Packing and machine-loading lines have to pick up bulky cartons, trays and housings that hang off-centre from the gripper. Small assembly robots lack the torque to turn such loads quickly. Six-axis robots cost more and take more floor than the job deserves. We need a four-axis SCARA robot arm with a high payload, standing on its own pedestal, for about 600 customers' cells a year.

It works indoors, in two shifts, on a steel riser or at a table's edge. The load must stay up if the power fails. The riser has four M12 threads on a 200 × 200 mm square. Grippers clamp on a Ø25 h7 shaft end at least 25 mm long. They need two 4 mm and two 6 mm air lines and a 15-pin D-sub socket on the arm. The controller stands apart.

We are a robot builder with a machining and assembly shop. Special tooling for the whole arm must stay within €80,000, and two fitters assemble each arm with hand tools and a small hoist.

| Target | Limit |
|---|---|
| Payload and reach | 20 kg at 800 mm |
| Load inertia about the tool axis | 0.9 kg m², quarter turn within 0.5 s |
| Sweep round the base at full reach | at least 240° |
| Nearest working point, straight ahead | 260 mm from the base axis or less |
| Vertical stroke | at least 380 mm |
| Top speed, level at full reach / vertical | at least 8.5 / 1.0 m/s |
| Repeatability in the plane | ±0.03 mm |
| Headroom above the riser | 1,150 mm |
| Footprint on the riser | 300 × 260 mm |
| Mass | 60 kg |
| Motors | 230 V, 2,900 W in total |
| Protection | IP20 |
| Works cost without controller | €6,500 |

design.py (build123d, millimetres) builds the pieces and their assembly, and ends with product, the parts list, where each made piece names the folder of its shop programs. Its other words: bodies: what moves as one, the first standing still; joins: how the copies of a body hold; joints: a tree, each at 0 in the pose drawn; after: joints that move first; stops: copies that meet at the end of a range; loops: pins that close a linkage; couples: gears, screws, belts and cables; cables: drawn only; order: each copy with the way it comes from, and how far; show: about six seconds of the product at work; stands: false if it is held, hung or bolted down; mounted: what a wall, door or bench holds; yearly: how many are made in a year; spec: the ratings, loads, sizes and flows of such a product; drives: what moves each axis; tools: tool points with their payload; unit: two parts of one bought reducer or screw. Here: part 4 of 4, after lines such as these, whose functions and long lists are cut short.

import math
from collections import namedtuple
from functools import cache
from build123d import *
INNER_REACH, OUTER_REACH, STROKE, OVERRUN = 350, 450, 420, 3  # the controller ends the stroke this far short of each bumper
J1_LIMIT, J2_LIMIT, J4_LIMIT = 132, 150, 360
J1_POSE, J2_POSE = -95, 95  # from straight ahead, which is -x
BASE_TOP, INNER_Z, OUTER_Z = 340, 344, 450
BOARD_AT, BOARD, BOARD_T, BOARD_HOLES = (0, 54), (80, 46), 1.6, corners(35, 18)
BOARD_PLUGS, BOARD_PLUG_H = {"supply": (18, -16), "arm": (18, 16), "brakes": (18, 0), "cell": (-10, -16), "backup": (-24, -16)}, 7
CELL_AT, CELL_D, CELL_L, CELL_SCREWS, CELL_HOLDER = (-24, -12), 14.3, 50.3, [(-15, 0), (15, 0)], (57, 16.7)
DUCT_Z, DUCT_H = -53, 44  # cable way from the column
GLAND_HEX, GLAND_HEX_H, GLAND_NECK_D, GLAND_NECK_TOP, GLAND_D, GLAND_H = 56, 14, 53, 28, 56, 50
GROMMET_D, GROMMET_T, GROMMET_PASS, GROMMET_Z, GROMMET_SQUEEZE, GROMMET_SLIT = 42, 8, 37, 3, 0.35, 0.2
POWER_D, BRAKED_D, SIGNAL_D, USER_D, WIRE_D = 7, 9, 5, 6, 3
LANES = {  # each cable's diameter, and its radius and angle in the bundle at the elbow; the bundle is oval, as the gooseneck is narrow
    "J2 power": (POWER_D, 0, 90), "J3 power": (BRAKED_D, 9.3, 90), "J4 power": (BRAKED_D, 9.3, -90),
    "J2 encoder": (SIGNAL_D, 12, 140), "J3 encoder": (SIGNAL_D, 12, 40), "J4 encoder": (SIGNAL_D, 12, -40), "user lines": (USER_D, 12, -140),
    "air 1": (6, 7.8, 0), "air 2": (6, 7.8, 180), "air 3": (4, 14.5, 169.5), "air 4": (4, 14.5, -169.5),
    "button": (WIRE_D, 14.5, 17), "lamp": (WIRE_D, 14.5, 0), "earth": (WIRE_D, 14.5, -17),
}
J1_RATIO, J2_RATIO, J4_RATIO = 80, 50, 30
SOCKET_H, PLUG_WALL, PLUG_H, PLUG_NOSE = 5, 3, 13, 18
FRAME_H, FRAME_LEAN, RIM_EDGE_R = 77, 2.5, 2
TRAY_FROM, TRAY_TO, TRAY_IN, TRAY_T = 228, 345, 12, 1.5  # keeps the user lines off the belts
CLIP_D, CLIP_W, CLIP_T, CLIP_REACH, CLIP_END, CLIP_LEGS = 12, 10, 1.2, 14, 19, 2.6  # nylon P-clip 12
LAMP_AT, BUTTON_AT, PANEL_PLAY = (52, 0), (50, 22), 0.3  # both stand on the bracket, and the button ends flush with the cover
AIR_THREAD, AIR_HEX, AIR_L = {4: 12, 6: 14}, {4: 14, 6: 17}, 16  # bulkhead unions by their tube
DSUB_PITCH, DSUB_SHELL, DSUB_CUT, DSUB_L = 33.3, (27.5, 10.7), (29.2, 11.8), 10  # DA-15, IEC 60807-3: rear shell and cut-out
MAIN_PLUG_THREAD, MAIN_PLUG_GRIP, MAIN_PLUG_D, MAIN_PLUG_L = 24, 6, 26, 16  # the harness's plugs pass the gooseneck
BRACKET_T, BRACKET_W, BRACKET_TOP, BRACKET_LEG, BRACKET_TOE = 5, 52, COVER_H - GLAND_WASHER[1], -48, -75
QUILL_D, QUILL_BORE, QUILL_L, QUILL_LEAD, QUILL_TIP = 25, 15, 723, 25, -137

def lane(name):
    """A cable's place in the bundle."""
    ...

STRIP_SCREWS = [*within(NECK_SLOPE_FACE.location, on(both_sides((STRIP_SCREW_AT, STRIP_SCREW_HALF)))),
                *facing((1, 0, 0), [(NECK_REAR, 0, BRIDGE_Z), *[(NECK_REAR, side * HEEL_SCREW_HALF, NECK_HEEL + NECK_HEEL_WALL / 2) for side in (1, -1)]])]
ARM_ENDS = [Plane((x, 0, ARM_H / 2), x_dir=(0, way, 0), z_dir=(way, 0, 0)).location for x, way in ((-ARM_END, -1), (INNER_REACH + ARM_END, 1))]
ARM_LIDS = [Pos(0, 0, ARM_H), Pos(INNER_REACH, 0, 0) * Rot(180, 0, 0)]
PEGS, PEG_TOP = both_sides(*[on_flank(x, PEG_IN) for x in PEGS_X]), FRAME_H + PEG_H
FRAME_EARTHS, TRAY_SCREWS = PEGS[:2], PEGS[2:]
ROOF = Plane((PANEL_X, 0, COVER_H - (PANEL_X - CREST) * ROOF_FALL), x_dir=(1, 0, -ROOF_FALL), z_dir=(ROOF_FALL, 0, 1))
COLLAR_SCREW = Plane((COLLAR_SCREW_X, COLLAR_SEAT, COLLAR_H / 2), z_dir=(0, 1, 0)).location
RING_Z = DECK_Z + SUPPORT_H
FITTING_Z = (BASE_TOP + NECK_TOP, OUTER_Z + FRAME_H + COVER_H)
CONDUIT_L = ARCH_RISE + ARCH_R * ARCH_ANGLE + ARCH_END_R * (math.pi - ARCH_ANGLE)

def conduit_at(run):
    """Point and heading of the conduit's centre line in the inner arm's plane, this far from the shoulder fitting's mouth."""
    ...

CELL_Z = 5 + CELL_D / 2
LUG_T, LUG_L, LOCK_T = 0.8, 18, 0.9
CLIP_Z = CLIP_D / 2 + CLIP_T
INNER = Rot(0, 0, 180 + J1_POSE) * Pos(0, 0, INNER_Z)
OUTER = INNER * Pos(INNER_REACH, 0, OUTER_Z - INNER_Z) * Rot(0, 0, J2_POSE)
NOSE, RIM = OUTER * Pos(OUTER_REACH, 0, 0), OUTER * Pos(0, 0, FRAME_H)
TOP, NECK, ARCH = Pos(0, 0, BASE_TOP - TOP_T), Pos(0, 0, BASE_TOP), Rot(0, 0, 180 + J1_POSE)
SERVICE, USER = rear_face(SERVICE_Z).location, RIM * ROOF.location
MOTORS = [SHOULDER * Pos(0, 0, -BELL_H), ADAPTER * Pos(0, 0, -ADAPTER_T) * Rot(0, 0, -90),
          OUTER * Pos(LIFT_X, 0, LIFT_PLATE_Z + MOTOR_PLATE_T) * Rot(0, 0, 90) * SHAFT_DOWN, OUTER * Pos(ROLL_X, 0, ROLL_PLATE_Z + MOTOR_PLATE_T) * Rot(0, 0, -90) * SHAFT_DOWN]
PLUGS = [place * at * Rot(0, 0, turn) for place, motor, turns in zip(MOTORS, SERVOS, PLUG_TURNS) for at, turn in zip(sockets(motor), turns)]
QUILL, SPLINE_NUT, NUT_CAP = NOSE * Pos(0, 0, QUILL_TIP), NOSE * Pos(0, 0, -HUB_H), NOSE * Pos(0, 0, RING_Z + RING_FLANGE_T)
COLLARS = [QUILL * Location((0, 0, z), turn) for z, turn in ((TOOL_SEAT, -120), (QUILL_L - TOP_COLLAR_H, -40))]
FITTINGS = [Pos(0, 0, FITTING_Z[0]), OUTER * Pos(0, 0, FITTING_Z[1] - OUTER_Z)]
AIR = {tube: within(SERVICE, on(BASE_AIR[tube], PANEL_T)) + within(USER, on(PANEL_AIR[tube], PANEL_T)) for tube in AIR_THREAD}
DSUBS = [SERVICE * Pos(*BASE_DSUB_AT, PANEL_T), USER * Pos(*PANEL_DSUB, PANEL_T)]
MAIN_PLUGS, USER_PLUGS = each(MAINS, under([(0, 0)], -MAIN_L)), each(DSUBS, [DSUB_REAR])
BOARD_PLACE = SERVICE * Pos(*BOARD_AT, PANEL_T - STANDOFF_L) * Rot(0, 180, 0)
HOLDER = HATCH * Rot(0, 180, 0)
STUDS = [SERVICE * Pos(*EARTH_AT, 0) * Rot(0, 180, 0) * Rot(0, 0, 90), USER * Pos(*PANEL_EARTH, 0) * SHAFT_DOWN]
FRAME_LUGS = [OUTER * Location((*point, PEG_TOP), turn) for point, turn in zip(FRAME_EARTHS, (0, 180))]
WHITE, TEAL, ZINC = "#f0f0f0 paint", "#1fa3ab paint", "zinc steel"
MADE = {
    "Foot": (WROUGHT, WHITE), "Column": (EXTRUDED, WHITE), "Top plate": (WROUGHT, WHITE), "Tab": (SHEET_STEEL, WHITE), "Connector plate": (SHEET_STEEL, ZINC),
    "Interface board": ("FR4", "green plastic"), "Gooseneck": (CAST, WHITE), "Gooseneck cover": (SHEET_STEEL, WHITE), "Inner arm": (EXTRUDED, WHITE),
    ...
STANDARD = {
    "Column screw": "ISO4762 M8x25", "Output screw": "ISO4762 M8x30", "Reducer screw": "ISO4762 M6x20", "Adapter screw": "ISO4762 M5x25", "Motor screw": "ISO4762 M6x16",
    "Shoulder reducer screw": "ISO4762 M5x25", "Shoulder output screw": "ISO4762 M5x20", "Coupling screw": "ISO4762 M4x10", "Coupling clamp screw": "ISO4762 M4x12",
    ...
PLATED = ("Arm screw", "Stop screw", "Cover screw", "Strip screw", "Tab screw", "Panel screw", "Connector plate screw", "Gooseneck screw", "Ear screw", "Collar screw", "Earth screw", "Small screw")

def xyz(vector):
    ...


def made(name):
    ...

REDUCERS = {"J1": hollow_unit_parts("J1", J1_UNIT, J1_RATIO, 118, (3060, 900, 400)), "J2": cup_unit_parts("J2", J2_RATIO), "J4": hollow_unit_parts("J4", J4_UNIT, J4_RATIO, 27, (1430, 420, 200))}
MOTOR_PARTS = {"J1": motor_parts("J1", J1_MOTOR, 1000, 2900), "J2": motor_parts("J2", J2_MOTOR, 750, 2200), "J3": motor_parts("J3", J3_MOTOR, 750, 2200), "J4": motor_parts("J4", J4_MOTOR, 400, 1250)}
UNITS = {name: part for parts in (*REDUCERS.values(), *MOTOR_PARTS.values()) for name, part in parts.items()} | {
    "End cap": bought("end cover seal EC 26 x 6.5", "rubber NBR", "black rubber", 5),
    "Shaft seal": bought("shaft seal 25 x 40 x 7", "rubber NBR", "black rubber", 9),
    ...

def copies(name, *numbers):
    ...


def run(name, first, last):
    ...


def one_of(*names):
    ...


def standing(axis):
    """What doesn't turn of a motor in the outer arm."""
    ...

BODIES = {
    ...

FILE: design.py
    "outer arm": [*one_of("Frame", "Cover", "User panel", "Gland bracket", "Belt housing", "Lift motor plate", "Roll motor plate", "Nut support", "Nut cap", "Top bumper", "J4 reducer case", "Screw nut ring",
                          "Lift belt", "Roll belt", "Cable tray", "Lamp", "Lamp nut", "Brake release button", "Post screw", "Fitting washer", "Fitting nut",
                          "J2 reducer case", "J2 circular spline", "J2 output seal", "Motor adapter", "Shaft seal", "O-ring"),
                  *standing("J2"), *standing("J3"), *standing("J4"), *run("Power plug", 2, 4), *run("Encoder plug", 2, 4), *run("Reducer screw", 1, 12), *run("Adapter screw", 1, 8), *run("Motor screw", 5, 8),
                  *[f"{name}-2" for name in ("Conduit fitting", "Harness grommet", "User socket", "User plug", "Earth nut")], *[f"Earth {name}-{k}" for name in ("terminal", "washer", "screw") for k in (2, 3, 4)],
                  *copies("Air union 4", 3, 4), *copies("Air union 6", 3, 4), *run("Panel nut M12", 3, 5), *copies("Panel nut M14", 3, 4), *run("Lift motor screw", 1, 4), *run("Roll motor screw", 1, 4),
                  *run("Plate washer", 1, 8), *run("Plate screw", 1, 8), *run("Roll reducer screw", 1, 10), *run("Support screw", 1, 4), *run("Ring screw", 1, 6), *copies("Ear screw", 1, 2),
                  *run("Cover screw", 1, 4), *run("Cover sleeve", 1, 4), *copies("Bracket screw", 1, 2), *run("Panel screw", 1, 4), *run("Panel insert", 1, 4), *copies("Jack post", 3, 4), *copies("Cable clip", 1, 2), *run("Tray screw", 1, 4),
                  *copies("Lock washer M4", 7, 8), *run("Lock washer M6", 1, 4)],
    "spindle": [*one_of("Drive hub", "J4 reducer output", "Spline nut"), *run("Hub screw", 1, 12), *run("Spline nut screw", 1, 4), *run("Lock washer M5", 17, 20)],
    "quill": [*one_of("Quill", "Stop collar", "Top collar", "Bumper", "Circlip"), *copies("Collar screw", 1, 2)],
    "shoulder rotor": [*one_of("J1 rotor", "J1 reducer input", "Shoulder coupling", "Coupling clamp screw", "Key 6"), *run("Coupling screw", 1, 6)],
    "elbow rotor": [*one_of("J2 rotor", "J2 wave generator", "Seal sleeve", "End washer", "Shaft end screw"), "Key 6-2"],
    "screw nut": [*one_of("Screw nut", "Nut pulley"), *run("Nut pulley screw", 1, 6)],
    "lift rotor": [*one_of("J3 rotor", "Lift motor pulley"), "End washer-2", "Shaft end screw-2", "Key 6-3"],
    "roll input": [*one_of("J4 reducer input", "Input pulley"), *run("Input pulley screw", 1, 6)],
    "roll rotor": one_of("J4 rotor", "Roll motor pulley", "Key 5", "Roll end washer", "Roll end screw"),
    "conduit": ["Conduit-1", *copies("Conduit swivel", 1, 2)],
}


def joint(name, parent, child, place, limits=None, kind="hinge"):
    return {"name": name, "type": kind, "on": parent, "moves": child, "at": xyz(place.position), "axis": [0, 0, 1], **({"range": limits} if limits else {})}


# ---------------------------------------------------------------- order of assembly
ABOVE, BELOW, BEHIND, AHEAD, NEAR, FAR = [0, 0, 1], [0, 0, -1], [1, 0, 0], [-1, 0, 0], [0, -1, 0], [0, 1, 0]


def way(place, local=(0, 0, 1)):
    return xyz((place * Pos(*local)).position - place.position)


def put(names, side=None, travel=40):
    return {"put": [names] if isinstance(names, str) else names, **({"from": side, "travel": travel} if side else {})}


def group(name, *steps):
    return {"group": name, "steps": list(steps)}


def plugs(*axes):
    return copies("Power plug", *axes) + copies("Encoder plug", *axes)


def belt_motor(k, name, key_copy, washer, screw, lock_washers=()):
    """The J3 or J4 motor on its plate, with its pulley."""
    return group(f"J{k} motor", put(one_of(*MOTOR_PARTS[f"J{k}"])), put(f"{name} motor plate-1", BELOW),
                 *[put(run(piece, 1, 4), ABOVE, 150) for piece in (*lock_washers, f"{name} motor screw")], put(key_copy, way(MOTORS[k - 1], (1, 0, 0)), 80),
                 put(f"{name} motor pulley-1", BELOW), put(washer, BELOW), put(screw, BELOW))


def stud(k, inside):
    return [put(f"Earth {name}-{k}", inside) for name in ("terminal", "washer", "nut")]


ROOF_OUT, ROOF_IN = way(USER), way(USER, (0, 0, -1))
ORDER = [
    # The pins are pressed into the bare column and the bare inner arm, each on an anvil
    group("column", put("Column-1"), put(copies("Dowel", 1, 2), BELOW), put(copies("Dowel", 3, 4), ABOVE)),
    group("inner arm", put("Inner arm-1"), put("Diamond pin-1", ABOVE)),
    put("Foot-1"), put("@column", ABOVE), put(run("Column screw", 1, 6), BELOW),
    group("J1 reducer", put(one_of(*REDUCERS["J1"])), put("Shoulder coupling-1", BELOW), put(run("Coupling screw", 1, 6), BELOW), put("Coupling clamp screw-1", FAR)),
    group("J1 motor", put(one_of(*MOTOR_PARTS["J1"])), put("Key 6-1", BEHIND, 50)),
    group("shoulder", put("Top plate-1"), put("@J1 reducer", BELOW), put("Shoulder adapter-1", BELOW, 80), put(run("Shoulder reducer screw", 1, 12), BELOW, 100),
          put("@J1 motor", BELOW, 50), put(run("Motor screw", 1, 4), BELOW, 150), put(plugs(1), BEHIND, 120),
          *[put(names, side) for k, side in ((1, NEAR), (2, FAR)) for names in (f"Buffer-{k}", f"Tab-{k}", run("Tab screw", 2 * k - 1, 2 * k))]),
    put("@shoulder", ABOVE, 230), put(run("Column screw", 7, 12), ABOVE),
    put("@inner arm", ABOVE), put("Shoulder clamp ring-1", ABOVE, 120), put(run("Shoulder output screw", 1, 12), ABOVE, 120), put("Stop screw-1", BELOW), put(copies("Stop screw", 2, 3), ABOVE),
    group("J2 adapter", put("Motor adapter-1"), put("Shaft seal-1", BELOW), put("O-ring-1", BELOW)),
    group("J2 motor", put(one_of(*MOTOR_PARTS["J2"])), put("Seal sleeve-1", BELOW), put("Key 6-2", way(MOTORS[1], (1, 0, 0)), 50)),
    group("J2 drive", put(one_of(*REDUCERS["J2"])), put("@J2 adapter", ABOVE), put(run("Adapter screw", 1, 8), ABOVE), put("@J2 motor", ABOVE, 50),
          put(run("Motor screw", 5, 8), ABOVE, 150), put("End washer-1", BELOW, 70), put("Shaft end screw-1", BELOW, 80), put("End cap-1", BELOW)),
    group("roll reducer", put(one_of(*REDUCERS["J4"])), put("Input pulley-1", ABOVE), put(run("Input pulley screw", 1, 6), ABOVE),
          put("Drive hub-1", BELOW), put(run("Hub screw", 1, 12), BELOW), put("Spline nut-1", BELOW), put(run("Lock washer M5", 17, 20), BELOW, 80), put(run("Spline nut screw", 1, 4), BELOW, 80)),
    group("nut cap", put("Nut cap-1"), put("Top bumper-1", ABOVE)),
    group("lift screw", put(one_of("Quill", "Screw nut", "Screw nut ring")), put("Nut support-1", BELOW, 270), put("@nut cap", ABOVE, 490), put(run("Ring screw", 1, 6), ABOVE, 510),
          put("Nut pulley-1", BELOW, 240), put(run("Nut pulley screw", 1, 6), BELOW, 240)),
    belt_motor(3, "Lift", "Key 6-3", "End washer-2", "Shaft end screw-2", ["Lock washer M6"]), belt_motor(4, "Roll", "Key 5-1", "Roll end washer-1", "Roll end screw-1"),
    group("bracket", put("Gland bracket-1"), put("Fitting washer-1", ABOVE), put(["Conduit fitting-2", "Conduit swivel-2"], ABOVE), put("Fitting nut-1", BELOW, 180), put("Harness grommet-2", ABOVE, 60),
          put(one_of("Lamp", "Brake release button"), ABOVE), put(["Panel nut M12-5", "Lamp nut-1"], BELOW, 180)),
    group("outer arm", put("Frame-1"), put("@J2 drive", BELOW, 200), put(run("Reducer screw", 1, 12), BELOW), put(plugs(2), NEAR, 60),
          put("@roll reducer", BELOW, 100), put(run("Roll reducer screw", 1, 10), BELOW, 130),
          put("@J4 motor", ABOVE, 140), {"put": ["Roll belt-1"], "in_place": "wound"}, put(run("Plate washer", 5, 8), ABOVE, 140), put(run("Plate screw", 5, 8), ABOVE, 150),
          put("@lift screw", ABOVE, 250), put(run("Support screw", 1, 4), ABOVE, 580),
          put("@J3 motor", ABOVE, 120), {"put": ["Lift belt-1"], "in_place": "wound"}, put(run("Plate washer", 1, 4), ABOVE, 140), put(run("Plate screw", 1, 4), ABOVE, 150),
          put(plugs(3), NEAR, 70), put(plugs(4), FAR, 70), put("Belt housing-1", BELOW, 150), put([*copies("Ear screw", 1, 2), "Post screw-1"], BELOW, 180),
          put("Cable tray-1", ABOVE, 150), put(copies("Cable clip", 1, 2), ABOVE, 150), put(copies("Lock washer M4", 7, 8), ABOVE, 150), put(run("Tray screw", 1, 4), ABOVE, 150),
          *[put(copies(f"Earth {name}", 3, 4), ABOVE, 150) for name in ("terminal", "washer", "screw")], put("@bracket", ABOVE, 180), put(copies("Bracket screw", 1, 2), ABOVE, 240)),
    put("@outer arm", ABOVE), put("Clamp ring-1", BELOW, 120), put(run("Output screw", 1, 8), BELOW, 120),
    *[put(names, way(INNER * face)) for k, (sheet, face) in enumerate(zip(copies("End plate", 1, 2) + copies("Lid", 1, 2), ARM_ENDS + ARM_LIDS))
      for names in (sheet, run("Lock washer M5", 4 * k + 1, 4 * k + 4), run("Arm screw", 4 * k + 1, 4 * k + 4))],
    # The harness is a tested unit, with a plug on each end of each lead. One after the other the plugs pass bracket, fittings, conduit, gooseneck and column;
    # the slit grommets then close round the cables. Here the parts go on without it
    group("gooseneck", put("Gooseneck-1"), put("Thread bush-1", ABOVE)), group("shoulder fitting", put(one_of("Conduit fitting", "Conduit swivel")), put("Fitting liner-1", BELOW)),
    put("Harness grommet-1", BEHIND), put("@gooseneck", BEHIND, 60), put(run("Gooseneck screw", 1, 4), BEHIND, 90), put("@shoulder fitting", ABOVE), put("Gooseneck cover-1", BEHIND),
    *[put(names, side) for first, last, side in ((1, 2, way(STRIP_SCREWS[0])), (3, 5, BEHIND)) for names in (run("Earth washer", first + 4, last + 4), run("Strip screw", first, last))],
    # The user lines are drawn out through the cover's window by their loops, and plugged to the panel before that is screwed down
    group("cover", put("Cover-1"), put(run("Panel insert", 1, 4), ROOF_OUT), put(run("Cover sleeve", 1, 4), ABOVE, 200)), put("@cover", ABOVE, 520), put(run("Cover screw", 1, 4), ABOVE, 200), put("Conduit-1", ABOVE),
    group("user panel", put("User panel-1"), put([*copies("Air union 4", 3, 4), *copies("Air union 6", 3, 4), "User socket-2", "Earth screw-2"], ROOF_OUT), put(copies("Jack post", 3, 4), ROOF_OUT),
          put([*copies("Panel nut M12", 3, 4), *copies("Panel nut M14", 3, 4), "User plug-2"], ROOF_IN), *stud(2, ROOF_IN)),
    put("@user panel", ABOVE), put(run("Panel screw", 1, 4), ROOF_OUT),
    put("Bumper-1", BELOW, 60), *[step for k, name, side in ((1, "Stop", BELOW), (2, "Top", ABOVE)) for step in (put(f"{name} collar-1", side, 60), put(f"Collar screw-{k}", way(COLLARS[k - 1] * COLLAR_SCREW)))],
    put("Circlip-1", ABOVE),
    group("connector plate", put("Connector plate-1"), put(run("Standoff", 1, 4), BEHIND), put("Interface board-1", AHEAD), put(run("Small screw", 1, 4), AHEAD),
          put([*one_of("Power socket", "Encoder socket", "User socket", "Earth screw"), *copies("Air union 4", 1, 2), *copies("Air union 6", 1, 2)], BEHIND), put(copies("Jack post", 1, 2), BEHIND),
          put([*copies("Socket nut", 1, 2), *copies("Panel nut M12", 1, 2), *copies("Panel nut M14", 1, 2)], AHEAD), *stud(1, AHEAD), put(one_of("Harness power plug", "Harness encoder plug", "User plug"), AHEAD)),
    put("@connector plate", BEHIND, 50), put(run("Lock washer M4", 1, 6), BEHIND), put(run("Connector plate screw", 1, 6), BEHIND),
    group("cell lid", put("Cell lid-1"), put("Cell holder-1", AHEAD), put(copies("Small screw", 5, 6), AHEAD), put("Encoder cell-1", AHEAD)),
    put("@cell lid", BEHIND), put(copies("Small screw", 7, 8), BEHIND),
]

# ---------------------------------------------------------------- the cables' ways
BEND = 3.5  # radius, in cable diameters
TRUNK, TRUNK_R = [(82, 0, 245), (82, 0, BASE_TOP + DUCT_Z), (175, 0, BASE_TOP + DUCT_Z), (175, 0, 510), (0, 0, 573), (0, 0, FITTING_Z[0])], 40
FAN_HIGH, FAN_LOW = 212, 189  # the levels at which the cables spread out over the J2 motor
LOOP_X, LOOP_Z, SIDE_Y, SIDE_Z, RISE_X = 352, 148, 58, 108, 54  # the user lines' service loop, and their way past the motors
POWER, SIGNAL, USER_LINE, AIR_TUBE, EARTH, WIRE = "#d9731a rubber", "#2f8f4e rubber", "grey rubber", "#3a78c8 plastic", "#b5c21e rubber", "black rubber"


def bent(corners_, radius):
    """Points and headings along straight runs with round corners."""
    points = [Vector(p) for p in corners_]
    ways = [(b - a).normalized() for a, b in zip(points, points[1:])]
    path = [(points[0], ways[0])]
    for p, a, b in zip(points[1:], ways, ways[1:]):
        half = math.radians(a.get_angle(b)) / 2
        path += [(p - a * radius * math.tan(half), a), (p + (b - a).normalized() * radius * (1 / math.cos(half) - 1), (a + b).normalized()), (p + b * radius * math.tan(half), b)]
    return [*path, (points[-1], ways[-1])]


def laid(body, path, place=Location()):
    return [[body, xyz((place * Pos(p)).position), way(place, heading)] for p, heading in path]


def spot(place, *local):
    return (place * Pos(*local)).position


def plug_end(k, place=Location()):
    return spot(place.inverse() * PLUGS[k], PLUG_NOSE, 0, PLUG_H / 2 + 1)


def plug_pin(k, angle, r=8):
    return spot(MAIN_PLUGS[k] * Rot(0, 0, -angle), r, 0, MAIN_PLUG_L)


def beside(path, a, b):
    """A path in the XZ plane, shifted by a within that plane and by b across it."""
    return [(p + Vector(heading.Z * a, b, -heading.X * a), heading) for p, heading in path]


def riser(name, finish, start, corners_, level=None):
    """From the connector plate up the gooseneck and over the arch; corners_ is its way from its end to the elbow."""
    (d, r, angle), at = LANES[name], lane(name)
    trunk = beside(bent(TRUNK, TRUNK_R), at.X, -at.Y)
    entry = trunk[0][0]
    x = min(entry.X, start.X - BEND * d)
    column = bent([start, (x, start.Y, start.Z), (x, start.Y, start.Z + BEND * d + 12), entry - Vector(0, 0, 15), entry], BEND * d)[:-1]
    twists = [(k / 12, Vector(r, 0).rotate(Axis.Z, -angle - 180 - J1_POSE + (J1_POSE - J2_POSE) * k / 12)) for k in range(1, 12)]
    arch = [beside([conduit_at(CONDUIT_L * share)], place.X, place.Y)[0] for share, place in twists]
    arm = bent([(at.X, at.Y, FITTING_Z[1] - OUTER_Z + GROMMET_Z + GROMMET_T), (at.X, at.Y, level or Vector(corners_[-1]).Z), *corners_[::-1]], BEND * d)
    return {"d": d, "finish": finish, "through": laid("base", column + trunk) + laid("conduit", arch, ARCH) + laid("outer arm", arm, OUTER)}


def from_plug(k, x, *corners_):
    """Straight out of a plug in the outer arm as far as x."""
    end = plug_end(k, OUTER)
    return [end, (x, end.Y, end.Z), *corners_]


def from_elbow_plug(k, x, level):
    return from_plug(k, x, (x, plug_end(k, OUTER).Y, level))


def from_panel(start, down, drop, side, across, up):
    """From under the user panel in a loop toward the nose, back through a clip on the tray, and on beside the motors."""
    end, (x, y) = spot(OUTER.inverse() * start), TRAY_SCREWS[0]
    y, z = side * (y - CLIP_REACH + across), PEG_TOP + TRAY_T + CLIP_Z + up
    return [end, end + Vector(down) * drop, (LOOP_X + across, y, LOOP_Z + up), (LOOP_X + across, y, z), (x - 15, y, z), (x - 50, side * (SIDE_Y + across), SIDE_Z + up)]


def user_line(place, depth, drop, side, across, up, level, *corners_):
    y, x = side * (SIDE_Y + across), RISE_X + up
    return [*from_panel(place * Pos(0, 0, -depth), -ROOF.z_dir, drop, side, across, up), (x, y, SIDE_Z + up), (x, y, level), *corners_]


def from_bracket(at):
    return [(*at, FRAME_H + BRACKET_TOP - AIR_L), (*at, FAN_HIGH + 6)]


def in_column(d, finish, *corners_):
    return {"d": d, "finish": finish, "through": laid("base", bent(corners_, BEND * d))}


def header(name):
    return spot(BOARD_PLACE, *BOARD_PLUGS[name], BOARD_T + BOARD_PLUG_H)


def to_board(start, name, x):
    end = header(name)
    return in_column(WIRE_D, WIRE, start, (x, start.Y, start.Z), (x, end.Y, end.Z), end)


def to_shoulder_motor(d, finish, start, k):
    end = plug_end(k)
    wide = math.copysign(56, end.Y)
    return in_column(d, finish, start, start - Vector(14, 0, 0), (end.X, wide, start.Z), (end.X, wide, end.Z), end)


def barrel(terminal, place=Location()):
    return spot(place.inverse() * terminal, LUG_L, 0, 2.5)


STUD, FRAME_STUD, PANEL_STUD = barrel(STUDS[0]), barrel(FRAME_LUGS[1], OUTER), barrel(FRAME_LUGS[0], OUTER)
PANEL_BOND = [*from_panel(STUDS[1] * Pos(LUG_L, 0, 2.5), ROOF.x_dir * 0.8 - ROOF.z_dir * 0.6, 22, 1, 3, 0), PANEL_STUD + Vector(15, 0, 12), PANEL_STUD + Vector(5, 0, 0), PANEL_STUD]
# Supply, all from the controller's cabinet. Its stop button brakes all axes by their motors, then takes the torque off and lets both brakes close (stop category 1);
# if the power fails, relays short the windings of J1 and J2, which have no brakes.
#   motors: four servo amplifiers, 3 x 230 V, 5.3, 5.1, 5.1 and 2.9 A rated, which trip on overload and limit the peaks to 10, 13, 15 and 6 A;
#     power socket, one sheathed cable to each motor's power plug: 4 x 0.75 mm2 with its earth core to J1 and J2, 4 x 0.75 + 2 x 0.34 mm2 to J3 and J4
#   brakes of J3 and J4: 24 V 0.4 and 0.3 A from the amplifiers' brake relays to the interface board (header J1), and from its header J3 on the 0.34 mm2 pairs
#   24 V 2 A auxiliary: power socket to the board (header J1), fused there; feeds the lamp and the brake release button (header J2)
#   encoders: 5 V 0.15 A each and RS-485 from the amplifiers; encoder socket, one cable to each encoder plug
#   encoder backup: 3.6 V cell to the board (header BT1), through a diode and 100 ohms, and from header J4 to the encoder socket's battery pins
#   user lines: 15 cores at 24 V 1 A between the two D-subs; two 4 mm and two 6 mm air tubes
#   earth: power socket to the connector plate's stud and to the outer arm's frame, and from there to the user panel's stud;
#     column, gooseneck, its cover and the bracket are bonded by their screws, on bare metal
CABLES = [
    to_shoulder_motor(POWER_D, POWER, plug_pin(0, 225), 0), to_shoulder_motor(SIGNAL_D, SIGNAL, plug_pin(1, -45), 1),
    riser("J2 power", POWER, plug_pin(0, 165), from_elbow_plug(2, -43, FAN_HIGH)), riser("J2 encoder", SIGNAL, plug_pin(1, 15), from_elbow_plug(3, -36, FAN_HIGH - 10)),
    riser("J3 power", POWER, plug_pin(0, 105), from_plug(4, 40)), riser("J3 encoder", SIGNAL, plug_pin(1, 75), from_plug(5, 40)),
    riser("J4 power", POWER, plug_pin(0, 30), from_plug(6, 62, (20, -55, 186)), FAN_HIGH + 6), riser("J4 encoder", SIGNAL, plug_pin(1, 135), from_plug(7, 45)),
    riser("user lines", USER_LINE, spot(USER_PLUGS[0], 0, 0, PLUG_H), user_line(DSUBS[1], DSUB_L + PLUG_H, 28, -1, 3, 0, FAN_HIGH - 4, (-14, -SIDE_Y + 6, FAN_HIGH - 4))),
    riser("air 1", AIR_TUBE, spot(AIR[6][0], 0, 0, -AIR_L), user_line(AIR[6][2], AIR_L, 30, 1, -3, 0, FAN_LOW + 6, (40, 10, FAN_LOW + 6))),
    riser("air 2", AIR_TUBE, spot(AIR[6][1], 0, 0, -AIR_L), user_line(AIR[6][3], AIR_L, 30, -1, -3, 0, FAN_LOW + 11, (-30, -50, FAN_LOW + 11))),
    riser("air 3", AIR_TUBE, spot(AIR[4][0], 0, 0, -AIR_L), user_line(AIR[4][2], AIR_L, 20, 1, 0, 4, FAN_LOW + 10, (-24, 40, FAN_LOW + 8))),
    riser("air 4", AIR_TUBE, spot(AIR[4][1], 0, 0, -AIR_L), user_line(AIR[4][3], AIR_L, 20, -1, 0, 4, FAN_HIGH + 3, (-28, -44, FAN_HIGH + 3))),
    riser("lamp", WIRE, header("arm") + Vector(0, 2, 0), from_bracket(LAMP_AT)), riser("button", WIRE, header("arm") - Vector(0, 2, 0), from_bracket(BUTTON_AT)),
    riser("earth", EARTH, plug_pin(0, 0, 0), [FRAME_STUD, (66, FRAME_STUD.Y + 4, FRAME_STUD.Z), (66, FRAME_STUD.Y + 6, FAN_HIGH - 6)]),
    {"d": WIRE_D, "finish": EARTH, "through": laid("outer arm", bent(PANEL_BOND, BEND * WIRE_D), OUTER)},
    in_column(WIRE_D, EARTH, plug_pin(0, -75), plug_pin(0, -75) - Vector(18, 0, 0), STUD + Vector(-46, 0, 14), STUD + Vector(0, 0, 14), STUD),
    to_board(plug_pin(0, -15), "supply", 92), to_board(plug_pin(0, -45), "brakes", 88), to_board(spot(HOLDER, -CELL_L / 2, 0, CELL_Z + 3), "cell", 102), to_board(plug_pin(1, 195), "backup", 92),
]

product = {
    "name": "SCARA robot, 20 kg, 800 mm",
    "yearly": 600,
    "pieces": {name: made(name) for name in MADE} | {name: {"bought": size} | ({"finish": ZINC} if name in PLATED else {}) for name, size in STANDARD.items()} | UNITS,
    "bodies": BODIES,
    "joins": [*[[f"Standoff-{k}", "Connector plate-1", "press"] for k in range(1, 5)],  # self-clinching
              *[[f"Panel insert-{k}", "Cover-1", "press"] for k in range(1, 5)],
              *[[f"Cover sleeve-{k}", "Cover-1", "press"] for k in range(1, 5)],
              *[[f"Dowel-{k}", "Column-1", "press"] for k in range(1, 5)], ["Diamond pin-1", "Inner arm-1", "press"],  # m6 and p6 in H7
              ["Shaft seal-1", "Motor adapter-1", "press"], ["End cap-1", "J2 output bearing-1", "press"], ["Shoulder coupling-1", "J1 rotor-1", "clamp"],
              ["Stop collar-1", "Quill-1", "clamp"], ["Top collar-1", "Quill-1", "clamp"], ["Circlip-1", "Quill-1", "snap"], ["Bumper-1", "Quill-1", "press"], ["Top bumper-1", "Nut cap-1", "glue"],
              *[["Conduit-1", f"Conduit swivel-{k}", "press"] for k in (1, 2)],
              *[[f"Power plug-{k}", host, "snap"] for k, host in enumerate(one_of("J1 motor housing", "J2 motor housing", "J3 brake", "J4 brake"), 1)],
              *[[f"Encoder plug-{k}", f"J{k} encoder-1", "snap"] for k in range(1, 5)],
              *[[f"User plug-{k}", f"User socket-{k}", "snap"] for k in (1, 2)],
              ["Harness grommet-1", "Column-1", "press"], ["Harness grommet-2", "Conduit fitting-2", "press"], ["Encoder cell-1", "Cell holder-1", "snap"],
              ["Thread bush-1", "Gooseneck-1", "press"], ["Fitting liner-1", "Conduit fitting-1", "press"]],
    "joints": [joint("shoulder", "base", "inner arm", INNER, [-J1_LIMIT - J1_POSE, J1_LIMIT - J1_POSE]),
               # With the shoulder this far round, a fully folded outer arm would meet the gooseneck; the controller bars that zone.
               joint("elbow", "inner arm", "outer arm", OUTER, [-J2_LIMIT - J2_POSE, J2_LIMIT - J2_POSE]) | {"after": {"shoulder": -J1_POSE}},
               joint("roll", "outer arm", "spindle", NOSE, [-J4_LIMIT, J4_LIMIT]),
               joint("lift", "spindle", "quill", NOSE, [-STROKE - OVERRUN, OVERRUN], "slide"),
               joint("shoulder rotor", "base", "shoulder rotor", MOTORS[0]), joint("elbow rotor", "outer arm", "elbow rotor", MOTORS[1]),
               joint("screw nut", "outer arm", "screw nut", NOSE * Pos(0, 0, RING_Z)), joint("lift rotor", "outer arm", "lift rotor", MOTORS[2]),
               joint("roll input", "outer arm", "roll input", NOSE), joint("roll rotor", "outer arm", "roll rotor", MOTORS[3]),
               joint("conduit", "base", "conduit", FITTINGS[0] * Pos(0, 0, GLAND_NECK_TOP))],
    "stops": [{"joint": "lift", "at": OVERRUN, "between": ["Bumper-1", "Spline nut-1"]}, {"joint": "lift", "at": -STROKE - OVERRUN, "between": ["Top collar-1", "Top bumper-1"]}],
    "loops": [{"between": ["conduit", "outer arm"], "at": xyz((FITTINGS[1] * Pos(0, 0, GLAND_NECK_TOP)).position), "axis": [0, 0, 1]}],
    "couples": [{"follows": "shoulder rotor", "drive": "shoulder", "ratio": -J1_RATIO, "between": one_of("J1 reducer input", "J1 reducer output"), "unit": True},
                {"follows": "elbow rotor", "drive": "elbow", "ratio": J2_RATIO, "between": one_of("J2 wave generator", "J2 flexspline"), "unit": True},
                # For a roll without lift the controller turns the screw nut along with the quill; only the lift's share is coupled here
                {"follows": "screw nut", "drive": "lift", "ratio": -360 / QUILL_LEAD, "between": one_of("Screw nut", "Quill"), "unit": True},
                {"follows": "lift rotor", "drive": "screw nut", "between": one_of("Lift motor pulley", "Nut pulley"), "belt": "Lift belt-1"},
                {"follows": "roll input", "drive": "roll", "ratio": -J4_RATIO, "between": one_of("J4 reducer input", "J4 reducer output"), "unit": True},
                {"follows": "roll rotor", "drive": "roll input", "between": one_of("Roll motor pulley", "Input pulley"), "belt": "Roll belt-1"}],
    # J1, J2 and J4 are rated by their reducers; J3 is 2.39 N m through 52:34 and a 25 mm lead at 85%
    "drives": [{"joint": "shoulder", "by": one_of("J1 stator", "J1 rotor"), "rated": 118, "peak": 304, "speed": 360},
               {"joint": "elbow", "by": one_of("J2 stator", "J2 rotor"), "rated": 76, "peak": 216, "speed": 576},
               {"joint": "lift", "by": one_of("J3 stator", "J3 rotor"), "rated": 780, "peak": 2340, "speed": 1110, "brake": True, "with": "roll"},
               {"joint": "roll", "by": one_of("J4 stator", "J4 rotor"), "rated": 26, "peak": 50, "speed": 1060, "brake": True}],
    "tools": [{"on": "Quill-1", "at": xyz(QUILL.position), "payload_kg": 20}],
    "cables": CABLES,  # the J1 and J2 twist spreads over the whole run between the grommets; it is drawn in the arch
    "order": ORDER,
    "show": [{"move": {"shoulder": 45, "elbow": -35, "roll": 90}, "seconds": 1}, {"move": {"lift": -280}, "seconds": 0.6}, {"move": {"lift": 0}, "seconds": 0.6},
             {"move": {"shoulder": 150, "elbow": -150, "roll": -180}, "seconds": 1.4}, {"move": {"lift": -280}, "seconds": 0.6}, {"move": {"lift": 0}, "seconds": 0.6},
             {"move": {"shoulder": 0, "elbow": 0, "roll": 0}, "seconds": 1.4}],
    "stands": False,
    "mounted": ["Foot-1"],  # four M12 bolts into a riser, since the quill reaches below the foot
    "spec": {"grams": 52000, "volts": 230, "watts": 2900, "ip": 20, "mates": [["Foot-1", "holes 200"]]},
}
